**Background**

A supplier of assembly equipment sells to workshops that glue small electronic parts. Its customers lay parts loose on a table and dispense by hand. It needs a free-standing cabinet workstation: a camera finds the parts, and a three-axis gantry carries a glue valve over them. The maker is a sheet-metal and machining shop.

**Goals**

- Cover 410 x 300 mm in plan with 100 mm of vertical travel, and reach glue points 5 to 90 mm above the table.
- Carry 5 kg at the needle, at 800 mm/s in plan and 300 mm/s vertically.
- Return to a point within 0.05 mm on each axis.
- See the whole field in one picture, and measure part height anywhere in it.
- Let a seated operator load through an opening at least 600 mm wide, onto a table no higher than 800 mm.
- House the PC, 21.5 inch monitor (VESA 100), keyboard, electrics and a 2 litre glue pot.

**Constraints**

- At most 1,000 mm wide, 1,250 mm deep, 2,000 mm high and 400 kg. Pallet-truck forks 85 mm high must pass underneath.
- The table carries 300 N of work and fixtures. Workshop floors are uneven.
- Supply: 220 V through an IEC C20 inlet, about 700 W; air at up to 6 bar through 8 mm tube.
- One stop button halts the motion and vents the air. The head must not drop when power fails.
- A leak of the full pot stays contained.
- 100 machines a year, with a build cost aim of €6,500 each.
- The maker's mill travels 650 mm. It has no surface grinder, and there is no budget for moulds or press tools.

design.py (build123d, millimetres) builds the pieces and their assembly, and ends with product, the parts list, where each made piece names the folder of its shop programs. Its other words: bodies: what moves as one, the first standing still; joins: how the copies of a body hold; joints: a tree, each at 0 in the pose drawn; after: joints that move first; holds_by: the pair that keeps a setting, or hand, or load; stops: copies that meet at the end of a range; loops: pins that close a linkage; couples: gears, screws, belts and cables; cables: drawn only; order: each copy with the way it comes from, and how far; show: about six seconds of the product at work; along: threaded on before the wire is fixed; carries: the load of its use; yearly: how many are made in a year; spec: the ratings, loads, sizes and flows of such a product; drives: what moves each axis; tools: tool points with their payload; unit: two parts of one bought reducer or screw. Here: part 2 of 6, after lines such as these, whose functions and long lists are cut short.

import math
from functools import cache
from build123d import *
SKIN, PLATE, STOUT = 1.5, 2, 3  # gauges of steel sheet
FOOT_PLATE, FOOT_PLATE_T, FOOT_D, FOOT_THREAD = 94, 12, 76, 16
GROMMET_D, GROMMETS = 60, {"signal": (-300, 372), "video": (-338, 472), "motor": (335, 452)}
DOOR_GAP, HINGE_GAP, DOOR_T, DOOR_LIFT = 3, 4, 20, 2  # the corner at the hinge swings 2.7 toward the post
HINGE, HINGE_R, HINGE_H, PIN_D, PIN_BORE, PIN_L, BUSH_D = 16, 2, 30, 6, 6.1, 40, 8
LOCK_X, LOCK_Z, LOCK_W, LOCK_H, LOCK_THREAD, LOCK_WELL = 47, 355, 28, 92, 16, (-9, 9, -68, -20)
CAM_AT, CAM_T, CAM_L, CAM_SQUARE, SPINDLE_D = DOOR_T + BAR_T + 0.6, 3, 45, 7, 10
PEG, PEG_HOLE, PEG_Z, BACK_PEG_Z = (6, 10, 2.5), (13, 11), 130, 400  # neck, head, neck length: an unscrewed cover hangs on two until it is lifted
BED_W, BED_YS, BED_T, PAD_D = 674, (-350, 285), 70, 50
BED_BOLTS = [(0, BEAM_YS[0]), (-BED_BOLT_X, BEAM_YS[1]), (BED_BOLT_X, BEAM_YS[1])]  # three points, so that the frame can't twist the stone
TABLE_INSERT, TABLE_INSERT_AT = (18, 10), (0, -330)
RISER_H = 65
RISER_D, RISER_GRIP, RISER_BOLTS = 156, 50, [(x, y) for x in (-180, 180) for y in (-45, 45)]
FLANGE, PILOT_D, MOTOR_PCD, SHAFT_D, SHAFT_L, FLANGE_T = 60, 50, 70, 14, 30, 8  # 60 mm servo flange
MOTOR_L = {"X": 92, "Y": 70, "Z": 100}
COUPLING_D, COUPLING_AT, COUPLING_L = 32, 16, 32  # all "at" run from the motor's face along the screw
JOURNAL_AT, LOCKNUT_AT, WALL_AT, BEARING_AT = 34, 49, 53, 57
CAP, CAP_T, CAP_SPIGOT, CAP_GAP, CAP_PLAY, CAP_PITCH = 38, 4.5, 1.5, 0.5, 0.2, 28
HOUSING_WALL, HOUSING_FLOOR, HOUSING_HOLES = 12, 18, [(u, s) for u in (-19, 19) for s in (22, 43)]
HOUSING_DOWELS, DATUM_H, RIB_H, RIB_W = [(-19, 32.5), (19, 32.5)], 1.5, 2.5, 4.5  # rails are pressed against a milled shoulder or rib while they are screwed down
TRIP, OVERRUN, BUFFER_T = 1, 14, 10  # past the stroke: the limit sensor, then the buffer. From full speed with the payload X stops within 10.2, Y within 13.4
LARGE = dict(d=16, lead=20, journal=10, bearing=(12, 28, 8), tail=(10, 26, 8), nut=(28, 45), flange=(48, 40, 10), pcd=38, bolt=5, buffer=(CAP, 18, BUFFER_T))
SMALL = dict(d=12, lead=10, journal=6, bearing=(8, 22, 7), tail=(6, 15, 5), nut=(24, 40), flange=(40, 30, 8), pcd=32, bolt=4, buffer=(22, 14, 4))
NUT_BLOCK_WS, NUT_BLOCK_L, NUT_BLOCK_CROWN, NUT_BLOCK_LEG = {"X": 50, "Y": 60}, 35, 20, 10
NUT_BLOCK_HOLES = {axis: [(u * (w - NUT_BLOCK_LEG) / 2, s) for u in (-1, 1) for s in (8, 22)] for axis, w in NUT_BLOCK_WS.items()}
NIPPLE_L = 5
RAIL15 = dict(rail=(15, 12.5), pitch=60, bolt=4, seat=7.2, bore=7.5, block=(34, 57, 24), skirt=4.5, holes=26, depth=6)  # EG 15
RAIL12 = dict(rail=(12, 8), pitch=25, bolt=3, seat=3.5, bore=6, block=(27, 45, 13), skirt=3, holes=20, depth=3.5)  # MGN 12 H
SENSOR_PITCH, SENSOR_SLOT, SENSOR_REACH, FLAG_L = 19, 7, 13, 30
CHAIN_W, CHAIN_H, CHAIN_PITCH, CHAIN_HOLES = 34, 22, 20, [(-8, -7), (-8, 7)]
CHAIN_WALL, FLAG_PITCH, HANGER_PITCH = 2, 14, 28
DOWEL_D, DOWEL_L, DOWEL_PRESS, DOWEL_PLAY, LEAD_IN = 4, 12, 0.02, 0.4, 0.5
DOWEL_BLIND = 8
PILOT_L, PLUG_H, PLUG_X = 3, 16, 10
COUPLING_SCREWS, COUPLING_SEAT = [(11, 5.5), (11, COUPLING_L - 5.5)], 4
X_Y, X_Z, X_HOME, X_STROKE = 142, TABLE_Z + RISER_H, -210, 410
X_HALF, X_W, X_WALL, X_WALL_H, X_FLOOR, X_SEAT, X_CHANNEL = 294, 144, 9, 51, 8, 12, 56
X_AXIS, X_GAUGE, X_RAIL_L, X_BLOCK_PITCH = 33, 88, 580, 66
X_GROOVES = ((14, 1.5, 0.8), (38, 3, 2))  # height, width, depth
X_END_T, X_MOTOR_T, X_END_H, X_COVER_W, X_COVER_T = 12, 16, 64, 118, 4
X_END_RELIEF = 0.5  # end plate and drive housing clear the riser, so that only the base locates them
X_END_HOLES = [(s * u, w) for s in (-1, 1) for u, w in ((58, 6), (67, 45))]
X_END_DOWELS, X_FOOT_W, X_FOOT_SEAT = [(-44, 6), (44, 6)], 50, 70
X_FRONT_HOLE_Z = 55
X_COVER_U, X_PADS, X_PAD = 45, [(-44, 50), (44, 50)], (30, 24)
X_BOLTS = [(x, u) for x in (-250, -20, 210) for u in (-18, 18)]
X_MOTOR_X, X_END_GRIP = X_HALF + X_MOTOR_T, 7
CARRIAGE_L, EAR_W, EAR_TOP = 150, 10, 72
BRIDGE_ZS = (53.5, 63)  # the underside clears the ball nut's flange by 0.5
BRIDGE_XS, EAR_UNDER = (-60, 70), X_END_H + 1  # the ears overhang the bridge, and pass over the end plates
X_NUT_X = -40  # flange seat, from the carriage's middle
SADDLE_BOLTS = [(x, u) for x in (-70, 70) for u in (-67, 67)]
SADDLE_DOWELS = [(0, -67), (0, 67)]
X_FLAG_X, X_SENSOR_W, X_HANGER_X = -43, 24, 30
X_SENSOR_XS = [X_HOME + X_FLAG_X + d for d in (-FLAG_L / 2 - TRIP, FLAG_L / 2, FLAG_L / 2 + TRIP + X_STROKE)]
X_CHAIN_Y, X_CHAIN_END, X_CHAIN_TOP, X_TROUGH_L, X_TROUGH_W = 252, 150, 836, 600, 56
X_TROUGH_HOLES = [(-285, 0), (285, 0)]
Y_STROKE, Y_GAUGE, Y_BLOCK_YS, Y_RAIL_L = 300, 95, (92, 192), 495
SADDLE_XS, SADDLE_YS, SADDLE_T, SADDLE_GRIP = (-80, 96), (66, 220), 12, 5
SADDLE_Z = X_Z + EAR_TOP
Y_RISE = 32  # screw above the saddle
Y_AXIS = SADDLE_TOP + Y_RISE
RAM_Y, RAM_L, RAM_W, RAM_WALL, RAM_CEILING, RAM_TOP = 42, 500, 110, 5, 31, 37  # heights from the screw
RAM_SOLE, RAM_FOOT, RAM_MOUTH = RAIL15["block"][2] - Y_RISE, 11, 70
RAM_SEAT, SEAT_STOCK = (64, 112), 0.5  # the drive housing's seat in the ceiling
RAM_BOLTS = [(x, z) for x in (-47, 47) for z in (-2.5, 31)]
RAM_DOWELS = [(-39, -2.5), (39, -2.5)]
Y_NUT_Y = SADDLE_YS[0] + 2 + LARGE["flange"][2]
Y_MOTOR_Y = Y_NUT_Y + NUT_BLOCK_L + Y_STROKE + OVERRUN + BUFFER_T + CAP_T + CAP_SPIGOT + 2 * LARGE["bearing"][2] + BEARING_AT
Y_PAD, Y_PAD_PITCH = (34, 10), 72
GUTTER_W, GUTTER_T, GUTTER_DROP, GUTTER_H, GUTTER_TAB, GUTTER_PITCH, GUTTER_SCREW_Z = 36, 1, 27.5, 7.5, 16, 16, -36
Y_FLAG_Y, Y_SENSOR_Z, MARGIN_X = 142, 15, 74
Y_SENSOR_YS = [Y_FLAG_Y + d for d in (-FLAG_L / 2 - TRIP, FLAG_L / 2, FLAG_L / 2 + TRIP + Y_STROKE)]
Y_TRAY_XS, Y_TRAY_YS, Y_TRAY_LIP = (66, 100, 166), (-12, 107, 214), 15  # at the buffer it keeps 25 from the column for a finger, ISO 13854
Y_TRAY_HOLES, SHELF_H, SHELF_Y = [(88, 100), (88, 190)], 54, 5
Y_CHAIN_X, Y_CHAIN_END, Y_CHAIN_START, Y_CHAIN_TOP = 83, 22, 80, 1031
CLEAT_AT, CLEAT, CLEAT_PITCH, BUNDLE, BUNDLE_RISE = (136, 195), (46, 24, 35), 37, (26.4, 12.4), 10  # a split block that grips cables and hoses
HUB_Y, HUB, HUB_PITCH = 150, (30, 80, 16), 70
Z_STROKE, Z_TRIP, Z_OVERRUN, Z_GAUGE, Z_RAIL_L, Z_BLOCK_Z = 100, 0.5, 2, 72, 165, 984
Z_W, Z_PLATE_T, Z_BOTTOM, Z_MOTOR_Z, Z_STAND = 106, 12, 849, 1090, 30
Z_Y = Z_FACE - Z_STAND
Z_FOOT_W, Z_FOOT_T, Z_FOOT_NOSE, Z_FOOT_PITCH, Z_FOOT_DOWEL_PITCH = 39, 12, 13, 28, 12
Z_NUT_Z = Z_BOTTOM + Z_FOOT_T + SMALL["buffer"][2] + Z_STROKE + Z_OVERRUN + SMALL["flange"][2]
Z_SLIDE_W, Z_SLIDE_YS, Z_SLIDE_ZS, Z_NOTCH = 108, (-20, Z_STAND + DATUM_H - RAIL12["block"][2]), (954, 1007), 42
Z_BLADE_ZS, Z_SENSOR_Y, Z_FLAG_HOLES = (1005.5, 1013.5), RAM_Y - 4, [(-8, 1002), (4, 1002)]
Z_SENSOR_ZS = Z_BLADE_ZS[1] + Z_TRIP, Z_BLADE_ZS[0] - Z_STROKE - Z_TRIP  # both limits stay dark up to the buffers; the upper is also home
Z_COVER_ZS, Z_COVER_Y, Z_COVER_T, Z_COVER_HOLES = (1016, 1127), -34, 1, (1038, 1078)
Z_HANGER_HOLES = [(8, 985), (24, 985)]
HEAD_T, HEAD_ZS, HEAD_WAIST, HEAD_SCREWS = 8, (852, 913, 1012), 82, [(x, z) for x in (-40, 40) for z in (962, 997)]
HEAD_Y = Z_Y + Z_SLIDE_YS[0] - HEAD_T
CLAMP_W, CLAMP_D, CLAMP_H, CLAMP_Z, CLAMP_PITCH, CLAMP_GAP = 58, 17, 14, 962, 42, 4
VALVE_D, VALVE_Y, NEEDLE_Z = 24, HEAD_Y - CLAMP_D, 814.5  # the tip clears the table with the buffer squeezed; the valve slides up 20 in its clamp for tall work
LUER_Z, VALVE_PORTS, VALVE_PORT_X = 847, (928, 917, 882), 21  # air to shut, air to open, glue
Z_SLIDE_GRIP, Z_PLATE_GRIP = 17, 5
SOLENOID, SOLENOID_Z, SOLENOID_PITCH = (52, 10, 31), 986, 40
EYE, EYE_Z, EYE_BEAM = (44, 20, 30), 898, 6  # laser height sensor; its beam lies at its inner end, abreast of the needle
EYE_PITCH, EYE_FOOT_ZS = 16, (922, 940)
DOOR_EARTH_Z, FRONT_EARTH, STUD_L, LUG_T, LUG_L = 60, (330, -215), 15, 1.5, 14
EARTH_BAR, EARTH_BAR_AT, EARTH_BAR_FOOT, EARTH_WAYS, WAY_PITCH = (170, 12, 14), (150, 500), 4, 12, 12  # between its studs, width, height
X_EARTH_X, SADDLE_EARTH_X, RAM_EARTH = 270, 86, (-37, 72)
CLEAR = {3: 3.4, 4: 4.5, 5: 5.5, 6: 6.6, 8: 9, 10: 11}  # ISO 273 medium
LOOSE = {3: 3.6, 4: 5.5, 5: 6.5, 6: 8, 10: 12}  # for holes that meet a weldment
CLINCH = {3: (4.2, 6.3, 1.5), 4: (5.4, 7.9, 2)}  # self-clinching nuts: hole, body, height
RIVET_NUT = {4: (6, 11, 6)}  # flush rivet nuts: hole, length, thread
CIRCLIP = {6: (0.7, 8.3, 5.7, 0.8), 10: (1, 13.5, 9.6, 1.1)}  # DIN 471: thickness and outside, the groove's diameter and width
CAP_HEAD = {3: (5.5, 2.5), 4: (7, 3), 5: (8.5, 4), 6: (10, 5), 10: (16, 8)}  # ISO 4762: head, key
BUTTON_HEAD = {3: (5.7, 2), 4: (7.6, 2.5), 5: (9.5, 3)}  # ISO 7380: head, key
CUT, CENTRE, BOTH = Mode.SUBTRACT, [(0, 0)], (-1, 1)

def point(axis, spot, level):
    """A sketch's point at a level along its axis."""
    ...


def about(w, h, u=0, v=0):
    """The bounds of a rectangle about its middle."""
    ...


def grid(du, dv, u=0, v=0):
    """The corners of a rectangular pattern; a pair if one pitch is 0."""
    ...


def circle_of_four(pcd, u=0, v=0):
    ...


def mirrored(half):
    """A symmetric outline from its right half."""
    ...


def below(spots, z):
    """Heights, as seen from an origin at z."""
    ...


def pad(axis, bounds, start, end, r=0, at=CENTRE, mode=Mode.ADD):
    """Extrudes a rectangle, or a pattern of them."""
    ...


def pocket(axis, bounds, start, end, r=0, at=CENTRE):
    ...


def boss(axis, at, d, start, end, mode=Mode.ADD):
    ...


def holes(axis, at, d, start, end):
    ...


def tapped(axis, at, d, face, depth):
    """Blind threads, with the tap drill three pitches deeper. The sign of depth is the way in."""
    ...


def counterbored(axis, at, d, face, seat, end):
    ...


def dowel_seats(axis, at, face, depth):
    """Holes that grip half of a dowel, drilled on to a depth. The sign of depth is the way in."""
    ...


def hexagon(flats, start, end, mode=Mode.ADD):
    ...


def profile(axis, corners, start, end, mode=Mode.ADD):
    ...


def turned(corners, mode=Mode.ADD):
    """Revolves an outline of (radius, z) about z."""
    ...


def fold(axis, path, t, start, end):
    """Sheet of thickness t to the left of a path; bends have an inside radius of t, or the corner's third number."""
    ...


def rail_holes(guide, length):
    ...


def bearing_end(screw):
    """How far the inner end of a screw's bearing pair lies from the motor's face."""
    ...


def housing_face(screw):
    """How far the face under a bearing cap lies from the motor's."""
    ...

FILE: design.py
def bearing_seat(screw):
    """The seat of a pair of angular-contact bearings, with its shoulder and the cap's threads."""
    face, d = housing_face(screw), screw["bearing"][1]
    turned([(0, WALL_AT), (d / 2 - 2, WALL_AT), (d / 2 - 2, BEARING_AT), (d / 2, BEARING_AT), (d / 2, face - LEAD_IN), (d / 2 + LEAD_IN, face), (0, face)], CUT)
    tapped("z", grid(CAP_PITCH, CAP_PITCH), 4, face, -9)


def motor_seat(wall):
    """The motor's pilot, and the coupling's way through the wall."""
    turned([(0, 0), (PILOT_D / 2 + LEAD_IN, 0), (PILOT_D / 2, LEAD_IN), (PILOT_D / 2, PILOT_L + 1), (COUPLING_D / 2 + 1, PILOT_L + 1), (COUPLING_D / 2 + 1, wall), (0, wall)], CUT)


def drive_housing(screw, stand, crown):
    """Motor flange and bearing seat in one piece."""
    face, top = housing_face(screw), FLANGE / 2
    profile("x", [(-stand, 0), (top, 0), (top, HOUSING_WALL), (-HOUSING_FLOOR, HOUSING_WALL), (-HOUSING_FLOOR, WALL_AT),
                  (crown, WALL_AT), (crown, face), (-stand, face)], -FLANGE / 2, FLANGE / 2)
    motor_seat(HOUSING_WALL)
    tapped("z", [h for h in circle_of_four(MOTOR_PCD) if h[1] < 0], 5, 0, 10)
    holes("z", [h for h in circle_of_four(MOTOR_PCD) if h[1] > 0], 5, 0, HOUSING_WALL)
    bearing_seat(screw)
    holes("y", HOUSING_HOLES, 5, -stand, -HOUSING_FLOOR)
    dowel_seats("y", HOUSING_DOWELS, -stand, stand - HOUSING_FLOOR)


GUTTER_HOLES = grid(GUTTER_PITCH, 0, 0, WALL_AT + 8)


def make_y_drive_housing():
    with BuildPart() as p:
        drive_housing(LARGE, RAM_CEILING, GUTTER_DROP)
        tapped("y", GUTTER_HOLES, 3, GUTTER_DROP, -7)
    return p.part


def make_z_drive_housing():
    with BuildPart() as p:
        drive_housing(SMALL, Z_STAND, CAP / 2 + 1)
    return p.part


def bearing_cap(screw):  # its spigot clamps the outer rings
    d = screw["bearing"][1]
    with BuildPart() as p:
        pad("z", about(CAP, CAP), CAP_SPIGOT, CAP_SPIGOT + CAP_T, 4)
        boss("z", CENTRE, d - CAP_PLAY, 0, CAP_SPIGOT)
        holes("z", CENTRE, screw["d"] + 4, 0, CAP_SPIGOT + CAP_T)
        holes("z", grid(CAP_PITCH, CAP_PITCH), CLEAR[4], 0, CAP_SPIGOT + CAP_T)
    return p.part


@cache
def make_bearing_cap():
    return bearing_cap(LARGE)


def make_z_bearing_cap():
    return bearing_cap(SMALL)


def nut_block(axis, stand):
    """It floats on its screws, which are tightened with the nut run up to the fixed bearing."""
    w = NUT_BLOCK_WS[axis] / 2
    pad("z", (-w, w, -stand, NUT_BLOCK_CROWN), 0, NUT_BLOCK_L)
    r = LARGE["nut"][0] / 2
    turned([(0, 0), (r + LEAD_IN, 0), (r, LEAD_IN), (r, NUT_BLOCK_L), (0, NUT_BLOCK_L)], CUT)
    tapped("z", circle_of_four(LARGE["pcd"]), LARGE["bolt"], 0, 12)
    tapped("y", NUT_BLOCK_HOLES[axis], 5, -stand, 13)


def make_x_nut_block():
    with BuildPart() as p:
        nut_block("X", BRIDGE_ZS[0] - X_AXIS)
    return p.part


def make_y_nut_block():  # a bridge over the grease gutter
    arch = NUT_BLOCK_WS["Y"] / 2 - NUT_BLOCK_LEG
    with BuildPart() as p:
        nut_block("Y", Y_RISE)
        pocket("z", (-arch, arch, -Y_RISE, 1 - NUT_BLOCK_CROWN), 0, NUT_BLOCK_L)
    return p.part


def make_y_rear_buffer():  # its corners clear the cap's screws
    size, bore, t = LARGE["buffer"]
    with BuildPart() as p:
        pad("z", about(size, size), 0, t)
        pocket("z", about(size / 2, size / 2), 0, t, 4, grid(size, size))
        holes("z", CENTRE, bore, 0, t)
    return p.part


@cache
def make_z_buffer():
    outside, bore, t = SMALL["buffer"]
    with BuildPart() as p:
        boss("z", CENTRE, outside, 0, t)
        holes("z", CENTRE, bore, 0, t)
    return p.part


def buffer_pad(size):
    with BuildPart() as p:
        pad("z", about(*size), 0, BUFFER_T, 2)
    return p.part


@cache
def make_x_buffer():
    return buffer_pad(X_PAD)


@cache
def make_y_front_buffer():  # meets the saddle's front edge
    return buffer_pad(Y_PAD)


def tail_seat(part, axis, at, screw, mouth, end):
    """The bore in which a screw's free-end bearing floats, with a lead-in at its mouth."""
    holes(axis, [at], screw["tail"][1], mouth, end)
    rims = part.edges().filter_by(GeomType.CIRCLE)
    chamfer(min(rims, key=lambda e: (e.arc_center - Vector(point(axis, at, mouth))).length), LEAD_IN)


# ---------------------------------------------------------------- X axis
def x_base_section(stock=0):
    """The extrusion; stock stands on the rail seats and their ribs until they are milled."""
    w, outer, rib = X_W / 2, (X_GAUGE + RAIL15["rail"][0]) / 2 + 2, (X_GAUGE - RAIL15["rail"][0]) / 2
    grooves = [p for z, h, deep in X_GROOVES for p in ((w, z - h / 2), (w - deep, z - h / 2), (w - deep, z + h / 2), (w, z + h / 2))]
    return mirrored([(w, 0), *grooves, (w, X_WALL_H), (w - X_WALL, X_WALL_H), (w - X_WALL, X_SEAT - 1), (outer, X_SEAT - 1), (outer, X_SEAT + stock),
                     (rib + stock, X_SEAT + stock), (rib + stock, X_SEAT + RIB_H), (rib - RIB_W, X_SEAT + RIB_H), (X_CHANNEL / 2, X_FLOOR + DATUM_H)])


X_HOUSING_SEAT = X_HALF - X_FOOT_SEAT, X_HALF + 30, -X_FOOT_W / 2, X_FOOT_W / 2 + 1  # the housing's foot lies against its front shoulder
SEAT_R = 10.5


def make_x_base():
    with BuildPart() as p:
        profile("x", x_base_section(), -X_HALF, X_HALF)
        pocket("z", X_HOUSING_SEAT, X_FLOOR, X_SEAT, SEAT_R)
        holes("z", [(x, s * X_GAUGE / 2) for x in rail_holes(RAIL15, X_RAIL_L) for s in BOTH], 4, 0, X_SEAT)
        counterbored("z", X_BOLTS, 6, X_FLOOR + DATUM_H, X_FLOOR - 2, 0)
        holes("z", [(X_MOTOR_X - s, u) for u, s in HOUSING_HOLES], 5, 0, X_FLOOR)
        for s in BOTH:
            tapped("x", X_END_HOLES, 4, s * X_HALF, -s * 12)
        holes("x", X_END_DOWELS, DOWEL_D - DOWEL_PRESS, -X_HALF, DOWEL_BLIND - X_HALF)
        holes("y", [h for x in X_SENSOR_XS for h in grid(SENSOR_PITCH, 0, x, X_SENSOR_W)], 3, X_W / 2 - X_WALL, X_W / 2)
        holes("y", [(X_EARTH_X, X_SENSOR_W)], 4, X_W / 2 - X_WALL, X_W / 2)
    return p.part


X_END_OUTLINE = mirrored([(X_W / 2, X_END_RELIEF), (X_W / 2, X_END_H, 6)])


def make_x_end_plate():
    with BuildPart() as p:
        profile("x", X_END_OUTLINE, 0, -X_END_T)
        counterbored("x", X_END_HOLES, 4, -X_END_T, -X_END_GRIP, 0)
        holes("x", X_END_DOWELS, DOWEL_D + DOWEL_PRESS, -X_END_T, 0)
        tapped("z", grid(0, 2 * X_COVER_U, -X_END_T / 2), 4, X_END_H, -10)
        tapped("y", [(-X_END_T / 2, X_FRONT_HOLE_Z)], 4, -X_W / 2, 8)
        tail_seat(p, "x", (0, X_AXIS), LARGE, -X_END_T, 0)
    return p.part


def make_x_drive_housing():
    """End plate, motor flange and bearing seat in one piece, along the screw."""
    face, stand = housing_face(LARGE), X_AXIS - X_FLOOR
    with BuildPart() as p:
        profile("z", below(X_END_OUTLINE, X_AXIS), 0, X_MOTOR_T)
        profile("x", [(-stand, X_MOTOR_T), (-HOUSING_FLOOR, X_MOTOR_T), (-HOUSING_FLOOR, WALL_AT), (CAP / 2, WALL_AT), (CAP / 2, face), (-stand, face)],
                -X_FOOT_W / 2, X_FOOT_W / 2)
        motor_seat(X_MOTOR_T)
        tapped("z", circle_of_four(MOTOR_PCD), 5, 0, 10)
        bearing_seat(LARGE)
        holes("y", HOUSING_HOLES, CLEAR[5], -stand, -HOUSING_FLOOR)
        counterbored("z", below(X_END_HOLES, X_AXIS), 4, 0, X_MOTOR_T - X_END_GRIP, X_MOTOR_T)
        tapped("y", grid(2 * X_COVER_U, 0, 0, X_MOTOR_T - X_END_T / 2), 4, X_END_H - X_AXIS, -10)
        tapped("x", [(X_FRONT_HOLE_Z - X_AXIS, X_MOTOR_T / 2)], 4, X_W / 2, -8)
    return p.part


def x_cover_section():
    return mirrored([(X_COVER_W / 2, 0), (X_COVER_W / 2, X_COVER_T / 2), (X_COVER_W / 2 - 4, X_COVER_T)])


def make_x_cover():
    with BuildPart() as p:
        profile("x", x_cover_section(), -X_HALF - X_END_T, X_HALF + X_END_T)
        holes("z", grid(2 * X_HALF + X_END_T, 2 * X_COVER_U), LOOSE[4], 0, X_COVER_T)
        holes("z", [(X_MOTOR_X - COUPLING_AT - s, -u) for u, s in COUPLING_SCREWS], LOOSE[4], 0, X_COVER_T)  # a key reaches the coupling
    return p.part


X_BLOCKS = grid(X_BLOCK_PITCH, X_GAUGE, sum(BRIDGE_XS) / 2)
X_BLOCK_HOLES = [h for x, u in X_BLOCKS for h in grid(RAIL15["holes"], RAIL15["holes"], x, u)]
X_NUT_HOLES = [(X_NUT_X + s, u) for u, s in NUT_BLOCK_HOLES["X"]]
X_SOLE = X_SEAT + RAIL15["block"][2]


def make_x_carriage():
    """A bridge under the cover, with an ear through each slot."""
    inner, outer = ((X_GAUGE + s * RAIL15["block"][0]) / 2 for s in BOTH)
    (under, over), w = BRIDGE_ZS, X_W / 2
    with BuildPart() as p:
        profile("x", mirrored([(inner, under), (inner, X_SOLE), (outer, X_SOLE), (outer, under), (w, under), (w, EAR_TOP), (w - EAR_W, EAR_TOP), (w - EAR_W, over)]),
                -CARRIAGE_L / 2, CARRIAGE_L / 2)
        for s, end in zip(BOTH, BRIDGE_XS):
            pocket("x", (-w, w, X_SOLE, EAR_UNDER), end, s * CARRIAGE_L / 2)
        counterbored("z", X_BLOCK_HOLES, 4, over, X_SOLE + 20, X_SOLE)
        counterbored("z", X_NUT_HOLES, 5, over, over - 5.5, under)
        holes("z", SADDLE_BOLTS, 5, under, EAR_TOP)
        dowel_seats("z", SADDLE_DOWELS, EAR_TOP, under - EAR_TOP)
    return p.part


def make_x_flag():
    drop = SADDLE_Z + SADDLE_T / 2 - (X_Z + X_SENSOR_W + SENSOR_REACH)
    with BuildPart() as p:
        pad("y", (-FLAG_L / 2, FLAG_L / 2, -drop, SADDLE_T / 2), 0, SKIN, 1)
        holes("y", grid(FLAG_PITCH, 0), CLEAR[3], 0, SKIN)
    return p.part


def make_x_chain_trough():
    w = X_TROUGH_W / 2
    with BuildPart() as p:
        fold("x", [(-w, 16), (-w, 0), (w, 0), (w, 16)], SKIN, -X_TROUGH_L / 2, X_TROUGH_L / 2)
        holes("z", X_TROUGH_HOLES, LOOSE[4], 0, SKIN)
        holes("z", [(X_CHAIN_END - s, u) for s, u in CHAIN_HOLES], LOOSE[3], 0, SKIN)
    return p.part


def make_x_chain_hanger():
    drop, reach = SADDLE_Z + SADDLE_T / 2 - X_CHAIN_TOP, X_CHAIN_Y - SADDLE_YS[1]
    with BuildPart() as p:
        fold("x", [(0, SADDLE_T / 2), (0, -drop), (reach + CHAIN_W / 2, -drop)], PLATE, -25, 25)
        holes("y", grid(HANGER_PITCH, 0), CLEAR[4], 0, PLATE)
        holes("z", [(-s, reach + u) for s, u in CHAIN_HOLES], CLINCH[3][0], -drop, PLATE - drop)
    return p.part


# ---------------------------------------------------------------- Y axis
Y_BLOCK_HOLES = [h for s in BOTH for y in Y_BLOCK_YS for h in grid(RAIL15["holes"], RAIL15["holes"], s * Y_GAUGE / 2, y - X_Y)]
Y_NUT_HOLES = [(u, Y_NUT_Y + s - X_Y) for u, s in NUT_BLOCK_HOLES["Y"]]


def make_saddle():
    front, rear = (y - X_Y for y in SADDLE_YS)
    with BuildPart() as p:
        pad("z", (*SADDLE_XS, front, rear), 0, SADDLE_T, 3)
        counterbored("z", Y_BLOCK_HOLES, 4, 0, 5, SADDLE_T)
        counterbored("z", Y_NUT_HOLES, 5, 0, 5.5, SADDLE_T)
        counterbored("z", SADDLE_BOLTS, 5, SADDLE_T, SADDLE_GRIP, 0)
        holes("z", SADDLE_DOWELS[:1], DOWEL_D + DOWEL_PRESS, 0, SADDLE_T)
        holes("z", SADDLE_DOWELS[1:], DOWEL_D + DOWEL_PLAY, 0, SADDLE_T)  # room to set Y square to X
        holes("z", below(Y_TRAY_HOLES, X_Y), 4, 0, SADDLE_T)
        holes("z", grid(0, FLAG_PITCH, -MARGIN_X, Y_FLAG_Y - X_Y), 3, 0, SADDLE_T)
        tapped("y", grid(FLAG_PITCH, 0, X_FLAG_X, SADDLE_T / 2), 3, rear, -8)
        tapped("y", grid(HANGER_PITCH, 0, X_HANGER_X, SADDLE_T / 2) + [(SADDLE_EARTH_X, SADDLE_T / 2)], 4, rear, -8)
    return p.part


def ram_section(stock=0):
    """The extrusion; stock stands on the rail seats and their ribs until they are milled."""
    w, mouth, rib, boss_w = RAM_W / 2, RAM_MOUTH / 2, (Y_GAUGE - RAIL15["rail"][0]) / 2, 14
    return mirrored([(w, RAM_TOP), (w, RAM_SOLE - stock), (rib + stock, RAM_SOLE - stock), (rib + stock, RAM_SOLE - RIB_H), (mouth, RAM_SOLE - RIB_H),
                     (mouth, RAM_SOLE + RAM_FOOT), (w - RAM_WALL, RAM_SOLE + RAM_FOOT), (w - RAM_WALL, RAM_TOP - boss_w - 3),
                     (w - boss_w, RAM_TOP - boss_w + 2), (w - boss_w, RAM_CEILING - SEAT_STOCK)])


Y_HOUSING_SEAT = -RAM_SEAT[0] / 2, RAM_SEAT[0] / 2, RAM_L - RAM_SEAT[1], RAM_L + 30


def on_the_ram(spots):
    """Places on the drive housing, as seen from the ram's front."""
    return [(u, Y_MOTOR_Y - RAM_Y - s) for u, s in spots]


def make_y_ram():
    left = -RAM_W / 2
    with BuildPart() as p:
        profile("y", ram_section(), 0, RAM_L)
        pocket("z", Y_HOUSING_SEAT, 0, RAM_CEILING, SEAT_R)
        holes("z", [(s * Y_GAUGE / 2, RAM_L / 2 + y) for s in BOTH for y in rail_holes(RAIL15, Y_RAIL_L)], 4, RAM_SOLE, RAM_SOLE + RAM_FOOT)
        tapped("y", RAM_BOLTS, 5, 0, 15)
        holes("y", RAM_DOWELS, DOWEL_D - DOWEL_PRESS, 0, DOWEL_BLIND)
        holes("z", on_the_ram(HOUSING_HOLES), CLEAR[5], RAM_CEILING, RAM_TOP)
        holes("z", on_the_ram(HOUSING_DOWELS), DOWEL_D + DOWEL_PRESS, RAM_CEILING, RAM_TOP)
        holes("z", grid(0, HUB_PITCH, 0, HUB_Y - RAM_Y), 3, RAM_CEILING - SEAT_STOCK, RAM_TOP)
        holes("z", below([RAM_EARTH], RAM_Y), 4, RAM_CEILING - SEAT_STOCK, RAM_TOP)
        holes("x", [h for y in Y_SENSOR_YS for h in grid(SENSOR_PITCH, 0, y - RAM_Y, Y_SENSOR_Z)], 3, left, left + RAM_WALL)
    return p.part


def make_grease_gutter():  # under the Y screw: it keeps grease off the work and fingers off the screw
    w, floor, screws = GUTTER_W / 2, -GUTTER_DROP - GUTTER_T, on_the_ram(GUTTER_HOLES)
    with BuildPart() as p:
        fold("y", [(-w, floor + GUTTER_H), (-w, floor), (w, floor), (w, floor + GUTTER_H)], GUTTER_T, 3 * GUTTER_T, Y_MOTOR_Y - RAM_Y - housing_face(LARGE) - 1)
        fold("x", [(screws[0][1], -GUTTER_DROP), (0, -GUTTER_DROP), (0, GUTTER_SCREW_Z - 5)], GUTTER_T, -GUTTER_TAB / 2, GUTTER_TAB / 2)
        pad("z", about(GUTTER_PITCH + 12, 24, 0, screws[0][1] - 6), floor, -GUTTER_DROP, 2)
        holes("z", screws, LOOSE[3], floor, -GUTTER_DROP)
        holes("y", [(0, GUTTER_SCREW_Z)], LOOSE[3], 0, GUTTER_T)
    return p.part


def make_y_flag():
    blade = MARGIN_X - RAM_W / 2 - SENSOR_SLOT + SKIN / 2
    with BuildPart() as p:
        fold("y", [(-6, 0), (blade, 0), (blade, Y_RISE + Y_SENSOR_Z - SENSOR_REACH)], SKIN, -FLAG_L / 2, FLAG_L / 2)
        holes("z", grid(0, FLAG_PITCH), CLEAR[3], 0, SKIN)
    return p.part


def make_y_chain_tray():
    """The drag chain lies on the shelf; cables and hoses come to it underneath, from the wing."""
    (x0, x1, x2), (front, wing, rear), t = Y_TRAY_XS, Y_TRAY_YS, PLATE
    with BuildPart() as p:
        fold("y", [(x1, SHELF_H), (x0, SHELF_H), (x0, 0), (x1, 0)], t, SADDLE_YS[0], rear)
        pad("z", (x0 + 2.5 * t, x1, SHELF_Y, rear), SHELF_H - t, SHELF_H)
        pad("z", (x0 + 2.5 * t, x1, front, rear), 0, t)  # no lip here: the right height sensor comes close
        pad("z", (x1, x1 + 2 * t, wing + 3 * t, rear), 0, t)
        fold("x", [(wing, Y_TRAY_LIP), (wing, 0), (rear, 0)], t, x1 + 2 * t, x2)
        holes("z", Y_TRAY_HOLES, CLEAR[4], 0, t)
        holes("z", Y_TRAY_HOLES, 10, SHELF_H - t, SHELF_H)  # lets screw and driver through
        holes("z", grid(CLEAT_PITCH, 0, *CLEAT_AT), CLINCH[4][0], 0, t)
        holes("z", [(Y_CHAIN_X + u, Y_CHAIN_END + s) for s, u in CHAIN_HOLES], CLINCH[3][0], SHELF_H - t, SHELF_H)
    return p.part


def make_y_chain_hanger():
    shelf = Y_CHAIN_TOP - CHAIN_H
    with BuildPart() as p:
        fold("x", [(Y_CHAIN_START + 20, 0), (0, 0), (0, Z_HANGER_HOLES[0][1] - shelf - 8)], STOUT, 0, Y_CHAIN_X + CHAIN_W / 2)
        holes("y", [(x, z - shelf) for x, z in Z_HANGER_HOLES], CLEAR[4], 0, STOUT)
        holes("z", [(Y_CHAIN_X + u, Y_CHAIN_START + s) for s, u in CHAIN_HOLES], CLINCH[3][0], -STOUT, 0)
        profile("z", [(0, 15), (Y_CHAIN_X - CHAIN_W / 2, 15, 10), (Y_CHAIN_X - CHAIN_W / 2, Y_CHAIN_START + 20), (0, Y_CHAIN_START + 20)], -STOUT, 0, CUT)
    return p.part


# ---------------------------------------------------------------- Z axis and head
Z_RAIL_HOLES = [(s * Z_GAUGE / 2, Z_BOTTOM + Z_RAIL_L / 2 + z) for s in BOTH for z in rail_holes(RAIL12, Z_RAIL_L)]
Z_HOUSING_HOLES = [(u, Z_MOTOR_Z - s) for u, s in HOUSING_HOLES]
Z_FOOT_HOLES = grid(Z_FOOT_PITCH, 0, 0, Z_BOTTOM + Z_FOOT_T / 2)
Z_PLATE_DOWELS = [(u, Z_MOTOR_Z - s) for u, s in HOUSING_DOWELS] + grid(Z_FOOT_DOWEL_PITCH, 0, 0, Z_BOTTOM + Z_FOOT_T / 2)


def make_z_plate():
    """Closes the ram and carries the Z axis; its origin lies on the Y screw."""
    with BuildPart() as p:
        pad("y", (-Z_W / 2, Z_W / 2, Z_BOTTOM - Y_AXIS, Z_MOTOR_Z - Y_AXIS), -Z_PLATE_T, 0)
        tail_seat(p, "y", (0, 0), LARGE, -Z_PLATE_T, 0)
        for s in BOTH:
            pocket("y", (s * (Z_GAUGE - RAIL12["rail"][0]) / 2, s * Z_W, -Z_MOTOR_Z, Z_MOTOR_Z), -Z_PLATE_T, DATUM_H - Z_PLATE_T)  # rail seats
        counterbored("y", RAM_BOLTS, 5, -Z_PLATE_T, -Z_PLATE_GRIP, 0)
        holes("y", RAM_DOWELS + below(Z_PLATE_DOWELS, Y_AXIS), DOWEL_D + DOWEL_PRESS, -Z_PLATE_T, 0)
        holes("y", [(0, GUTTER_SCREW_Z), *below(Z_RAIL_HOLES, Y_AXIS)], 3, -Z_PLATE_T, 0)
        counterbored("y", below(Z_HOUSING_HOLES, Y_AXIS), 5, 0, -5.5, -Z_PLATE_T)
        counterbored("y", below(Z_FOOT_HOLES, Y_AXIS), 4, 0, -5, -Z_PLATE_T)
        holes("y", below(Z_HANGER_HOLES, Y_AXIS), 4, -Z_PLATE_T, 0)
        for s in BOTH:
            tapped("x", [(-Z_PLATE_T / 2, z - Y_AXIS) for z in Z_COVER_HOLES], 3, s * Z_W / 2, -s * 7)
        tapped("x", [h for z in Z_SENSOR_ZS for h in grid(0, SENSOR_PITCH, Z_SENSOR_Y - RAM_Y, z - Y_AXIS)], 3, Z_W / 2, -6)
    return p.part


def make_z_foot():
    with BuildPart() as p:
        profile("z", mirrored([(Z_FOOT_W / 2, -Z_FOOT_NOSE, 6), (Z_FOOT_W / 2, Z_STAND)]), 0, Z_FOOT_T)
        tail_seat(p, "z", (0, 0), SMALL, Z_FOOT_T, Z_FOOT_T - SMALL["tail"][2] - 2.4)
        holes("z", CENTRE, SMALL["tail"][1] - 3, 0, Z_FOOT_T)
        tapped("y", grid(Z_FOOT_PITCH, 0, 0, Z_FOOT_T / 2), 4, Z_STAND, -11)
        dowel_seats("y", grid(Z_FOOT_DOWEL_PITCH, 0, 0, Z_FOOT_T / 2), Z_STAND, -9)
    return p.part


Z_BLOCK_HOLES = [h for s in BOTH for h in grid(RAIL12["holes"], RAIL12["holes"], s * Z_GAUGE / 2, Z_BLOCK_Z)]
Z_FLAG_X = Z_W / 2 + SENSOR_SLOT - 1


def make_z_slide():
    w, (front, back), notch = Z_SLIDE_W / 2, Z_SLIDE_YS, Z_NOTCH / 2
    low, high = (z - Z_NUT_Z for z in Z_SLIDE_ZS)
    with BuildPart() as p:
        profile("y", [(-w, low), (-notch, low), (-notch, 0), (notch, 0), (notch, low), (w, low), (w, high - 20), (Z_FLAG_X, high - 20), (Z_FLAG_X, high), (-w, high)], front, back)
        holes("z", CENTRE, SMALL["nut"][0], 0, high)
        chamfer(p.edges().filter_by(GeomType.CIRCLE).sort_by(Axis.Z)[0], LEAD_IN)
        tapped("z", circle_of_four(SMALL["pcd"]), SMALL["bolt"], 0, 10)
        counterbored("y", below(Z_BLOCK_HOLES, Z_NUT_Z), 3, front, back - Z_SLIDE_GRIP, back)
        tapped("y", below(HEAD_SCREWS, Z_NUT_Z), 4, front, 10)
        tapped("y", grid(SOLENOID_PITCH, 0, 0, SOLENOID_Z - Z_NUT_Z), 3, front, 8)
        tapped("x", below(Z_FLAG_HOLES, Z_NUT_Z), 3, Z_FLAG_X, -5.5)
    return p.part


def make_z_flag():
    z, tip = Z_FLAG_HOLES[0][1], Z_SENSOR_Y - SENSOR_REACH - Z_Y
    low, high = (edge - z for edge in Z_BLADE_ZS)
    with BuildPart() as p:
        profile("x", [(-14, -6, 1), (12, -6, 1), (12, low), (tip, low), (tip, high), (-14, high, 1)], 0, SKIN)
        holes("x", below(Z_FLAG_HOLES, z), CLEAR[3], 0, SKIN)
    return p.part


def make_z_cover():
    w, h, depth = Z_W / 2 + Z_COVER_T, Z_COVER_ZS[1] - Z_COVER_ZS[0], RAM_Y - Z_COVER_Y
    with BuildPart() as p:
        fold("z", [(-w, depth), (-w, 0), (w, 0), (w, depth)], Z_COVER_T, 0, h)
        pocket("y", about(46, 32, 0, h), 0, Z_COVER_T, 1)
        pocket("y", about(10, 30), 0, Z_COVER_T, 3, grid(74, 0))
        pocket("x", about(50, 24, depth), 0, w, 2)  # clears the upper sensor
        holes("x", [(depth - Z_PLATE_T / 2, z - Z_COVER_ZS[0]) for z in Z_COVER_HOLES], LOOSE[3], -w, w)
    return p.part


SOLENOID_WINDOW, SOLENOID_WINDOW_R = about(SOLENOID[0] + 2, SOLENOID[2] + 2, 0, SOLENOID_Z - CLAMP_Z), 3.5


def make_head_plate():
    low, waist, high = (z - CLAMP_Z for z in HEAD_ZS)
    with BuildPart() as p:
        profile("y", mirrored([(HEAD_WAIST / 2, low, 2), (HEAD_WAIST / 2, waist, 9), (Z_W / 2, waist, 2), (Z_W / 2, high, 2)]), 0, HEAD_T)
        counterbored("y", below(HEAD_SCREWS, CLAMP_Z), 4, 0, 4, HEAD_T)
        holes("y", grid(CLAMP_PITCH, 0), 4, 0, HEAD_T)
        for s in BOTH:
            tapped("x", [(HEAD_T / 2, z - CLAMP_Z) for z in EYE_FOOT_ZS], 3, s * Z_W / 2, -s * 7)
        pocket("y", SOLENOID_WINDOW, 0, HEAD_T, SOLENOID_WINDOW_R)  # the solenoid valve sits back in it, clear of the raised valve
    return p.part


def make_valve_clamp():
    """A slit collar; the right-hand screw draws it shut."""
    with BuildPart() as p:
        pad("z", about(CLAMP_W, 2 * CLAMP_D), -CLAMP_H / 2, CLAMP_H / 2)
        holes("z", CENTRE, VALVE_D, -CLAMP_H / 2, CLAMP_H / 2)
        pocket("z", (0, CLAMP_W / 2, -CLAMP_GAP / 2, CLAMP_GAP / 2), -CLAMP_H / 2, CLAMP_H / 2)
        holes("y", grid(CLAMP_PITCH, 0), CLEAR[4], -CLAMP_D, CLAMP_D)
    return p.part


EYE_HOLES, EYE_FOOT = grid(0, EYE_PITCH), [(HEAD_Y + HEAD_T / 2 - VALVE_Y, z - EYE_Z) for z in EYE_FOOT_ZS]


def make_height_sensor_bracket():
    front, back, low, high = -EYE[1] / 2, HEAD_Y + HEAD_T + 1 - VALVE_Y, -EYE[2] / 2, EYE_FOOT[1][1] + 6
    with BuildPart() as p:
        profile("x", [(front, low, 2), (back, low, 2), (back, high, 2), (back - 10, high, 2), (front, -low, 2)], -STOUT, 0)
        holes("x", EYE_HOLES + EYE_FOOT, CLEAR[3], -STOUT, 0)
    return p.part


# ---------------------------------------------------------------- Bought: fasteners
@cache
def make_screw(standard, d, length):
    with BuildPart() as p:
        tip = min(0.12 * d, 0.6)
        shank = [(0, -length), (d / 2 - tip, -length), (d / 2, tip - length), (d / 2, 0)]
        if standard == "ISO4762":
            (head, key), h = CAP_HEAD[d], d
            turned([*shank, (head / 2, 0), (head / 2, 0.9 * h), (0.45 * head, h), (0, h)])
        elif standard == "ISO7380":
            (head, key), h = BUTTON_HEAD[d], 0.55 * d
            turned([*shank, (head / 2, 0), (head / 2, 0.15 * h), (0.45 * head, 0.42 * h), (0.35 * head, 0.76 * h), (0.23 * head, h), (0, h)])
        else:
            key, h = d / 2, 0
            turned([*shank, (0, 0)])
        hexagon(key, h - 0.6 * key, h, CUT)
    return p.part


@cache
def make_nut(d, flats, h):
    with BuildPart() as p:
        hexagon(flats, 0, h)
        turned([(d / 2, 0), (flats / 2 - 0.01, 0), (0.6 * flats, min(0.08 * flats, h / 3)), (0.6 * flats, h - min(0.08 * flats, h / 3)), (flats / 2 - 0.01, h), (d / 2, h)], Mode.INTERSECT)
    return p.part


@cache
def make_nylon_nut():  # ISO 10511 M4
    with BuildPart() as p:
        add(make_nut(4, 7, 3.2))
        turned([(2, 3.2), (3.3, 3.2), (2.8, 5), (2, 5)])
    return p.part


@cache
def make_ring(bore, outside, h):
    with BuildPart() as p:
        boss("z", CENTRE, outside, 0, h)
        holes("z", CENTRE, bore, 0, h)
    return p.part


def make_inner_ring(bore, outside, width):
    return make_ring(bore, bore + 0.32 * (outside - bore), width)

def make_outer_ring(bore, outside, width):
    return make_ring(bore + 0.32 * (outside - bore) + 0.1, outside, width)


@cache
def make_pin(d, length):
    with BuildPart() as p:
        boss("z", CENTRE, d, 0, length)
        chamfer(p.edges().filter_by(GeomType.CIRCLE), d / 10)
    return p.part


@cache
def make_clinch_nut(d=4):
    hole, body, h = CLINCH[d]
    with BuildPart() as p:
        turned([(d / 2, -0.9), (hole / 2, -0.9), (hole / 2, 0), (body / 2, 0), (body / 2, h), (d / 2, h)])
    return p.part


@cache
def make_rivet_nut(d):  # drawn without its thin head and the bulge that setting raises behind the wall
    hole, length, threaded = RIVET_NUT[d]
    with BuildPart() as p:
        turned([(d / 2, -length), (hole / 2, -length), (hole / 2, 0), (CLEAR[d] / 2, 0), (CLEAR[d] / 2, threaded - length), (d / 2, threaded - length)])
    return p.part


@cache
def make_circlip(shaft):  # DIN 471
    t, outside, groove_d, _ = CIRCLIP[shaft]
    with BuildPart() as p:
        boss("z", CENTRE, outside, 0, t)
        holes("z", CENTRE, groove_d, 0, t)
        pocket("z", (0, shaft, -0.5, 0.5), 0, t)
    return p.part


@cache
def make_earth_stud():  # ISO 13918 weld stud
    with BuildPart() as p:
        turned([(0, 0), (5, 0), (5, 1.5), (2.5, 1.5), (2.5, 12), (0, 12)])
    return p.part


@cache
def make_clinch_stud():
    with BuildPart() as p:
        turned([(0, 0), (2.5, 0), (2.5, STUD_L - 0.6), (1.9, STUD_L), (0, STUD_L)])
    return p.part


@cache
def make_flange_nut():  # DIN 6923 M5; its teeth bite through to bare steel
    with BuildPart() as p:
        hexagon(8, 0, 5)
        turned([(0, 0), (5.9, 0), (5.9, 1), (4, 1.8), (0, 1.8)])
        holes("z", CENTRE, 5, 0, 5)
    return p.part


@cache
def make_cover_peg():
    neck, head, length = PEG
    with BuildPart() as p:
        turned([(0, -5), (2, -5), (2, 0), (neck / 2, 0), (neck / 2, length), (head / 2, length), (head / 2, length + 2, 1), (0, length + 2)])
        hexagon(2.5, length, length + 2, CUT)
    return p.part


@cache
def make_earth_lug():
    with BuildPart() as p:
        boss("z", CENTRE, 9, 0, LUG_T)
        pad("z", (-2, 2, 0, LUG_L / 2), 0, LUG_T)
        pad("y", (-2, 2, 0, 4), LUG_L / 2 - 1, LUG_L, 1)
        holes("z", CENTRE, 4.3, 0, LUG_T)
    return p.part


EARTH_WAY_XS = [WAY_PITCH * (k - (EARTH_WAYS - 1) / 2) for k in range(EARTH_WAYS)]


def make_earth_bar():
    """Each conductor enters a way of its own from above."""
    pitch, w, h = EARTH_BAR
    with BuildPart() as p:
        pad("z", about(pitch + 14, w), 0, EARTH_BAR_FOOT)
        pad("z", about(EARTH_WAYS * WAY_PITCH, w), 0, h)
        boss("y", [(x, h - 5) for x in EARTH_WAY_XS], 7, w / 2, w / 2 + 4)  # clamp screws
        holes("z", [(x, 0) for x in EARTH_WAY_XS], 4.2, h - 2, h)
        holes("z", grid(pitch, 0), CLEAR[5], 0, EARTH_BAR_FOOT)
    return p.part


@cache
def make_grommet(sheet, d=GROMMET_D):
    r = d / 2
    with BuildPart() as p:
        turned([(r - 3, -2), (r + 1.5, -2), (r + 1.5, 0), (r, 0), (r, sheet), (r + 3, sheet), (r + 3, sheet + 2), (r - 3, sheet + 2)])
    return p.part


# ---------------------------------------------------------------- Bought: granite
BED_INSERTS = [(10, BED_BOLTS, 0, 25),  # thread, places, face, depth
               (10, [(x, X_Y + y) for x, y in RISER_BOLTS], BED_T, -25),
               (4, [(x, X_CHAIN_Y + y) for x, y in X_TROUGH_HOLES], BED_T, -12),
               (3, [(X_CHAIN_END - s, X_CHAIN_Y + u) for s, u in CHAIN_HOLES], BED_T, -10)]


def make_granite_bed():
    with BuildPart() as p:
        pad("z", (-BED_W / 2, BED_W / 2, *BED_YS), 0, BED_T)
        chamfer(p.edges(), 1.5)
        for d, spots, face, depth in BED_INSERTS:
            holes("z", spots, d, face, face + depth)
        holes("z", [TABLE_INSERT_AT], TABLE_INSERT[0], BED_T - TABLE_INSERT[1], BED_T)
    return p.part


def make_table_insert():
    """Lapped flush with the table."""
    with BuildPart() as p:
        boss("z", CENTRE, TABLE_INSERT[0] - 0.1, -TABLE_INSERT[1], 0)
    return p.part


def make_granite_riser():
    with BuildPart() as p:
        pad("z", about(BED_W, RISER_D), 0, RISER_H)
        chamfer(p.edges(), 1.5)
        counterbored("z", RISER_BOLTS, 10, RISER_H, RISER_GRIP, 0)
        holes("z", X_BOLTS, 6, RISER_H - 18, RISER_H)
    return p.part


# ---------------------------------------------------------------- Bought: motion
def motor_plugs(axis):
    """Where the power and the encoder plug stand behind a motor's face."""
    return 26 - MOTOR_L[axis], 9 - MOTOR_L[axis]


def make_motor(axis):
    length = MOTOR_L[axis]
    with BuildPart() as p:
        pad("z", about(FLANGE, FLANGE), -FLANGE_T, 0, 3)
        pad("z", about(FLANGE - 2, FLANGE - 2), 20 - length, -FLANGE_T, 3)
        pad("z", about(FLANGE, FLANGE), -length, 20 - length, 3)  # encoder cap
        chamfer(p.faces().sort_by(Axis.Z)[0].edges(), 1.5)
        pocket("z", about(20, 20), -length, -FLANGE_T, 5, grid(FLANGE - 0.5, FLANGE - 0.5))
        boss("z", CENTRE, PILOT_D - 0.03, 0, PILOT_L)
        holes("z", circle_of_four(MOTOR_PCD), CLEAR[5], -FLANGE_T, 0)
        holes("z", CENTRE, SHAFT_D + 0.1, -40, PILOT_L)
        pad("y", about(18, 13), FLANGE / 2 - 2, FLANGE / 2 + PLUG_H, 2, [(x, z) for x, z in zip((-PLUG_X, PLUG_X), motor_plugs(axis))])
    return p.part


@cache
def make_motor_shaft():
    with BuildPart() as p:
        boss("z", CENTRE, SHAFT_D, -39.9, SHAFT_L)
        chamfer(p.edges().filter_by(GeomType.CIRCLE), 0.5)
    return p.part


@cache
def make_coupling(bore):
    """Two slit clamping hubs, and between them a ring on two disc packs, which takes 0.15 of offset."""
    r, hub = COUPLING_D / 2, 13
    with BuildPart() as p:
        turned([(SHAFT_D / 2, 0), (r, 0), (r, hub), (r - 2, hub), (r - 2, COUPLING_L - hub), (r, COUPLING_L - hub), (r, COUPLING_L),
                (bore / 2, COUPLING_L), (bore / 2, COUPLING_L / 2), (SHAFT_D / 2, COUPLING_L / 2)])
        turned([(r - 3, hub + 1), (r, hub + 1), (r, COUPLING_L - hub - 1), (r - 3, COUPLING_L - hub - 1)])
        for z in (0, COUPLING_L - hub + 2):
            pocket("z", (0, r, -0.5, 0.5), z, z + hub - 2)
        counterbored("y", COUPLING_SCREWS, 3, r, COUPLING_SEAT, 0)
        holes("y", COUPLING_SCREWS, 3, -r, 0)
    return p.part


def make_ball_screw(screw, shoulder):
    """From the coupling to the free end, whose bearing lies beyond the shoulder; the ball track is left plain."""
    journal, seat, r, tail = screw["journal"] / 2, screw["bearing"][0] / 2, screw["d"] / 2, screw["tail"][0] / 2
    clip, (_, _, groove_d, groove_w) = shoulder + screw["tail"][2], CIRCLIP[screw["tail"][0]]
    with BuildPart() as p:
        turned([(0, JOURNAL_AT), (journal - 0.5, JOURNAL_AT), (journal, JOURNAL_AT + 0.5), (journal, LOCKNUT_AT - 0.5), (seat, LOCKNUT_AT - 0.5), (seat, bearing_end(screw)),
                (r, bearing_end(screw)), (r, shoulder - 1), (tail + 1, shoulder - 1), (tail + 1, shoulder), (tail, shoulder), (tail, clip), (groove_d / 2, clip),
                (groove_d / 2, clip + groove_w), (tail, clip + groove_w), (tail, clip + 2.2), (tail - 0.3, clip + 2.5), (0, clip + 2.5)])
    return p.part


def nipple(axis, spot, face, way):
    """A grease nipple on a face."""
    for d, start, end in ((6, 0, 2), (3, 2, 3), (4.5, 3, NIPPLE_L)):
        boss(axis, [spot], d, face + way * start, face + way * end)


def make_ball_nut(screw):
    (d, length), (flange, flats, t) = screw["nut"], screw["flange"]
    with BuildPart() as p:
        boss("z", CENTRE, flange, -t, 0)
        pad("z", about(flange + 2, flats), -t, 0, mode=Mode.INTERSECT)
        boss("z", CENTRE, d - 0.04, 0, length - t)
        holes("z", CENTRE, screw["d"] + 0.1, -t, length)
        holes("z", circle_of_four(screw["pcd"]), CLEAR[screw["bolt"]], -t, 0)
        if screw is LARGE:
            nipple("z", (screw["pcd"] / 2, 0), -t, -1)
    return p.part


@cache
def make_lock_nut(d):
    with BuildPart() as p:
        hexagon(d + 5, 0, WALL_AT - LOCKNUT_AT - 0.5)
        boss("z", CENTRE, d + 4, 0, BEARING_AT - LOCKNUT_AT)
        holes("z", CENTRE, d, 0, BEARING_AT - LOCKNUT_AT)
    return p.part


def make_rail(guide, length):
    w, h = guide["rail"][0] / 2, guide["rail"][1]
    spots = [(x, 0) for x in rail_holes(guide, length)]
    with BuildPart() as p:
        profile("x", mirrored([(w - 0.5, 0), (w, 0.5), (w, 0.4 * h), (w - 1.2, 0.5 * h), (w - 1.2, 0.65 * h), (w, 0.75 * h), (w, h - 0.5), (w - 0.5, h)]), -length / 2, length / 2)
        holes("z", spots, CLEAR[guide["bolt"]], 0, h)
        holes("z", spots, guide["bore"], guide["seat"], h)
    return p.part


def make_block(guide):
    (w, length, h), (rail_w, rail_h) = guide["block"], guide["rail"]
    r = rail_w / 2 + 0.05
    with BuildPart() as p:
        pad("z", about(0.7 * length, w), guide["skirt"], h)
        pad("z", about(length, w - 1), guide["skirt"], h - 0.6)  # return caps and wipers
        profile("x", mirrored([(r, 0), (r, 0.42 * rail_h), (r - 1.2, 0.52 * rail_h), (r - 1.2, 0.64 * rail_h), (r, 0.74 * rail_h), (r, rail_h + 0.05)]), -length, length, CUT)
        holes("z", grid(guide["holes"], guide["holes"]), guide["bolt"], h - guide["depth"], h)
        if guide is RAIL15:
            nipple("x", (0, h - 5.5), length / 2, 1)
    return p.part


def make_chain_end(links):
    """A drag chain's end bracket and the links that never bend, along +x."""
    with BuildPart() as p:
        pad("z", (-15, 2, -CHAIN_W / 2, CHAIN_W / 2), 0, CHAIN_WALL)
        spots = [(CHAIN_PITCH * (k + 0.5), 0) for k in range(links)]
        pad("y", about(CHAIN_PITCH - 1, CHAIN_H, 0, CHAIN_H / 2), -CHAIN_W / 2, CHAIN_W / 2, 3, spots)
        pad("y", (0, CHAIN_PITCH * links, 1, CHAIN_H - 3), 0.8 - CHAIN_W / 2, CHAIN_W / 2 - 0.8)
        pocket("x", about(CHAIN_W - 2 * CHAIN_WALL, CHAIN_H - 2 * CHAIN_WALL, 0, CHAIN_H / 2), 0, CHAIN_PITCH * links)
        pocket("z", about(CHAIN_PITCH / 2, CHAIN_W - 2 * CHAIN_WALL, CHAIN_PITCH / 2), 0, CHAIN_H, at=spots)
        holes("z", CHAIN_HOLES, CLEAR[3], 0, CHAIN_WALL)
    return p.part


@cache
def make_slot_sensor():
    """It stands on z = 0; the flag runs along x through the slot, which opens to +y."""
    with BuildPart() as p:
        pad("z", about(26, 7), 0, 3, 3.5)
        pad("z", (-3.5, 3.5, -3.5, SENSOR_REACH + 5), 0, 2 * SENSOR_SLOT)
        pocket("x", (SENSOR_REACH - 3, SENSOR_REACH + 5, SENSOR_SLOT - 2.5, SENSOR_SLOT + 2.5), -4, 4)
        holes("z", grid(SENSOR_PITCH, 0), CLEAR[3], 0, 3)
    return p.part


def make_cable_cleat():  # its two halves are drawn as one
    w, d, h = CLEAT
    with BuildPart() as p:
        pad("z", about(w, d), 0, h, 3)
        pocket("y", about(*BUNDLE, 0, BUNDLE_RISE), -d / 2, d / 2, 1)
        counterbored("z", grid(CLEAT_PITCH, 0), 4, h, h - 5, 0)
    return p.part


def make_sensor_hub():
    w, d, h = HUB
    with BuildPart() as p:
        pad("z", about(w, d), 0, 3, 4)
        pad("z", about(w, d - 20), 0, h, 3)
        holes("z", grid(0, HUB_PITCH), CLEAR[3], 0, 3)
    return p.part


def make_height_sensor():
    w, d, h = EYE
    with BuildPart() as p:
        pad("y", about(w, h, -w / 2), -d / 2, d / 2, 3)
        pocket("z", (4 - w, 3 - EYE_BEAM, -5, 5), -h / 2, 1 - h / 2, 2)  # window
        holes("x", EYE_HOLES, 3, -8, 0)
    return p.part


def make_dispense_valve():
    """Stroke knob, air cylinder, fluid chamber and Luer nose, about the clamp's height."""
    r = VALVE_D / 2
    with BuildPart() as p:
        turned([(0, 20), (5.5, 20, 1), (5.5, 11), (3, 11), (3, 8), (r, 8, 1), (r, -52), (r - 3, -54), (r - 3, -60), (r - 1, -62), (r - 1, -95), (8, -98),
                (8, -110), (3, -110), (3, LUER_Z - CLAMP_Z - 5), (0, LUER_Z - CLAMP_Z - 5)])
        hexagon(17, -108, -100)
        boss("x", [(0, z - CLAMP_Z) for z in VALVE_PORTS], 9, 0, VALVE_PORT_X)
        holes("z", CENTRE, 2, LUER_Z - CLAMP_Z - 5, VALVE_PORTS[-1] - CLAMP_Z + 3)
        holes("x", [(0, VALVE_PORTS[-1] - CLAMP_Z)], 3, -2, VALVE_PORT_X)
    return p.part


def make_needle():  # Luer lock, ISO 80369-7
    with BuildPart() as p:
        tip = NEEDLE_Z - LUER_Z
        turned([(3, 0), (7, 0), (7, -7), (3, -9), (1.5, -14), (0.65, -14), (0.65, tip), (0.4, tip), (0.4, -5), (3, -5)])
    return p.part


def make_solenoid_valve():
    w, d, h = SOLENOID
    with BuildPart() as p:
        pad("y", about(w, h), -d, 0, 2.5)
        counterbored("y", grid(SOLENOID_PITCH, 0), 3, -d, -4, 0)
    return p.part


# ---------------------------------------------------------------- Bought: cabinet fittings
@cache
def make_foot():
    r = FOOT_D / 2
    with BuildPart() as p:
        turned([(0, 9), (r, 9), (r, 15, 3), (18, 25, 15), (11, 36), (FOOT_THREAD / 2, 36), (FOOT_THREAD / 2, 140), (0, 140)])
        hexagon(24, 36, 45)
    return p.part


@cache
def make_foot_pad():
    with BuildPart() as p:
        turned([(0, 0), (FOOT_D / 2 - 1, 0, 2), (FOOT_D / 2 - 1, 9), (0, 9)])
    return p.part


@cache
def make_hinge_bush():
    with BuildPart() as p:
        turned([(PIN_D / 2 + 0.05, -5), (BUSH_D / 2 + 0.02, -5), (BUSH_D / 2 + 0.02, 0), (5.5, 0), (5.5, DOOR_LIFT), (PIN_D / 2 + 0.05, DOOR_LIFT)])
    return p.part


@cache
def make_lock_case():
    u0, u1, v0, v1 = LOCK_WELL
    with BuildPart() as p:
        pad("y", (-LOCK_W / 2, LOCK_W / 2, LOCK_W / 2 - LOCK_H, LOCK_W / 2), -3, 0, LOCK_W / 2)
        chamfer(p.faces().sort_by(Axis.Y)[0].edges(), 1.5)
        pad("y", (-9, 9, -73, -52), -4.5, -3, 6)  # release button
        pad("y", (u0 + 0.2, u1 - 0.2, v0 + 0.2, v1 - 0.2), 0, 14, 9)
        boss("y", CENTRE, LOCK_THREAD, 0, CAM_AT - 0.1)
        holes("y", CENTRE, SPINDLE_D + 0.1, -3, CAM_AT)
    return p.part


@cache
def make_lock_handle():
    with BuildPart() as p:
        pad("y", (-9, 9, -50, 9), -6.5, -3.1, 9)
        chamfer(p.faces().sort_by(Axis.Y)[0].edges(), 1.2)
        holes("y", CENTRE, 14, -6.5, -6)  # seam round the pivot's cap
        boss("y", CENTRE, 13, -6.5, -6)
        boss("y", CENTRE, SPINDLE_D, -3.1, CAM_AT)
        pad("y", about(CAM_SQUARE, CAM_SQUARE), CAM_AT, CAM_AT + CAM_T - 0.3)
        holes("y", CENTRE, 5, CAM_AT - 8, CAM_AT + CAM_T)
    return p.part
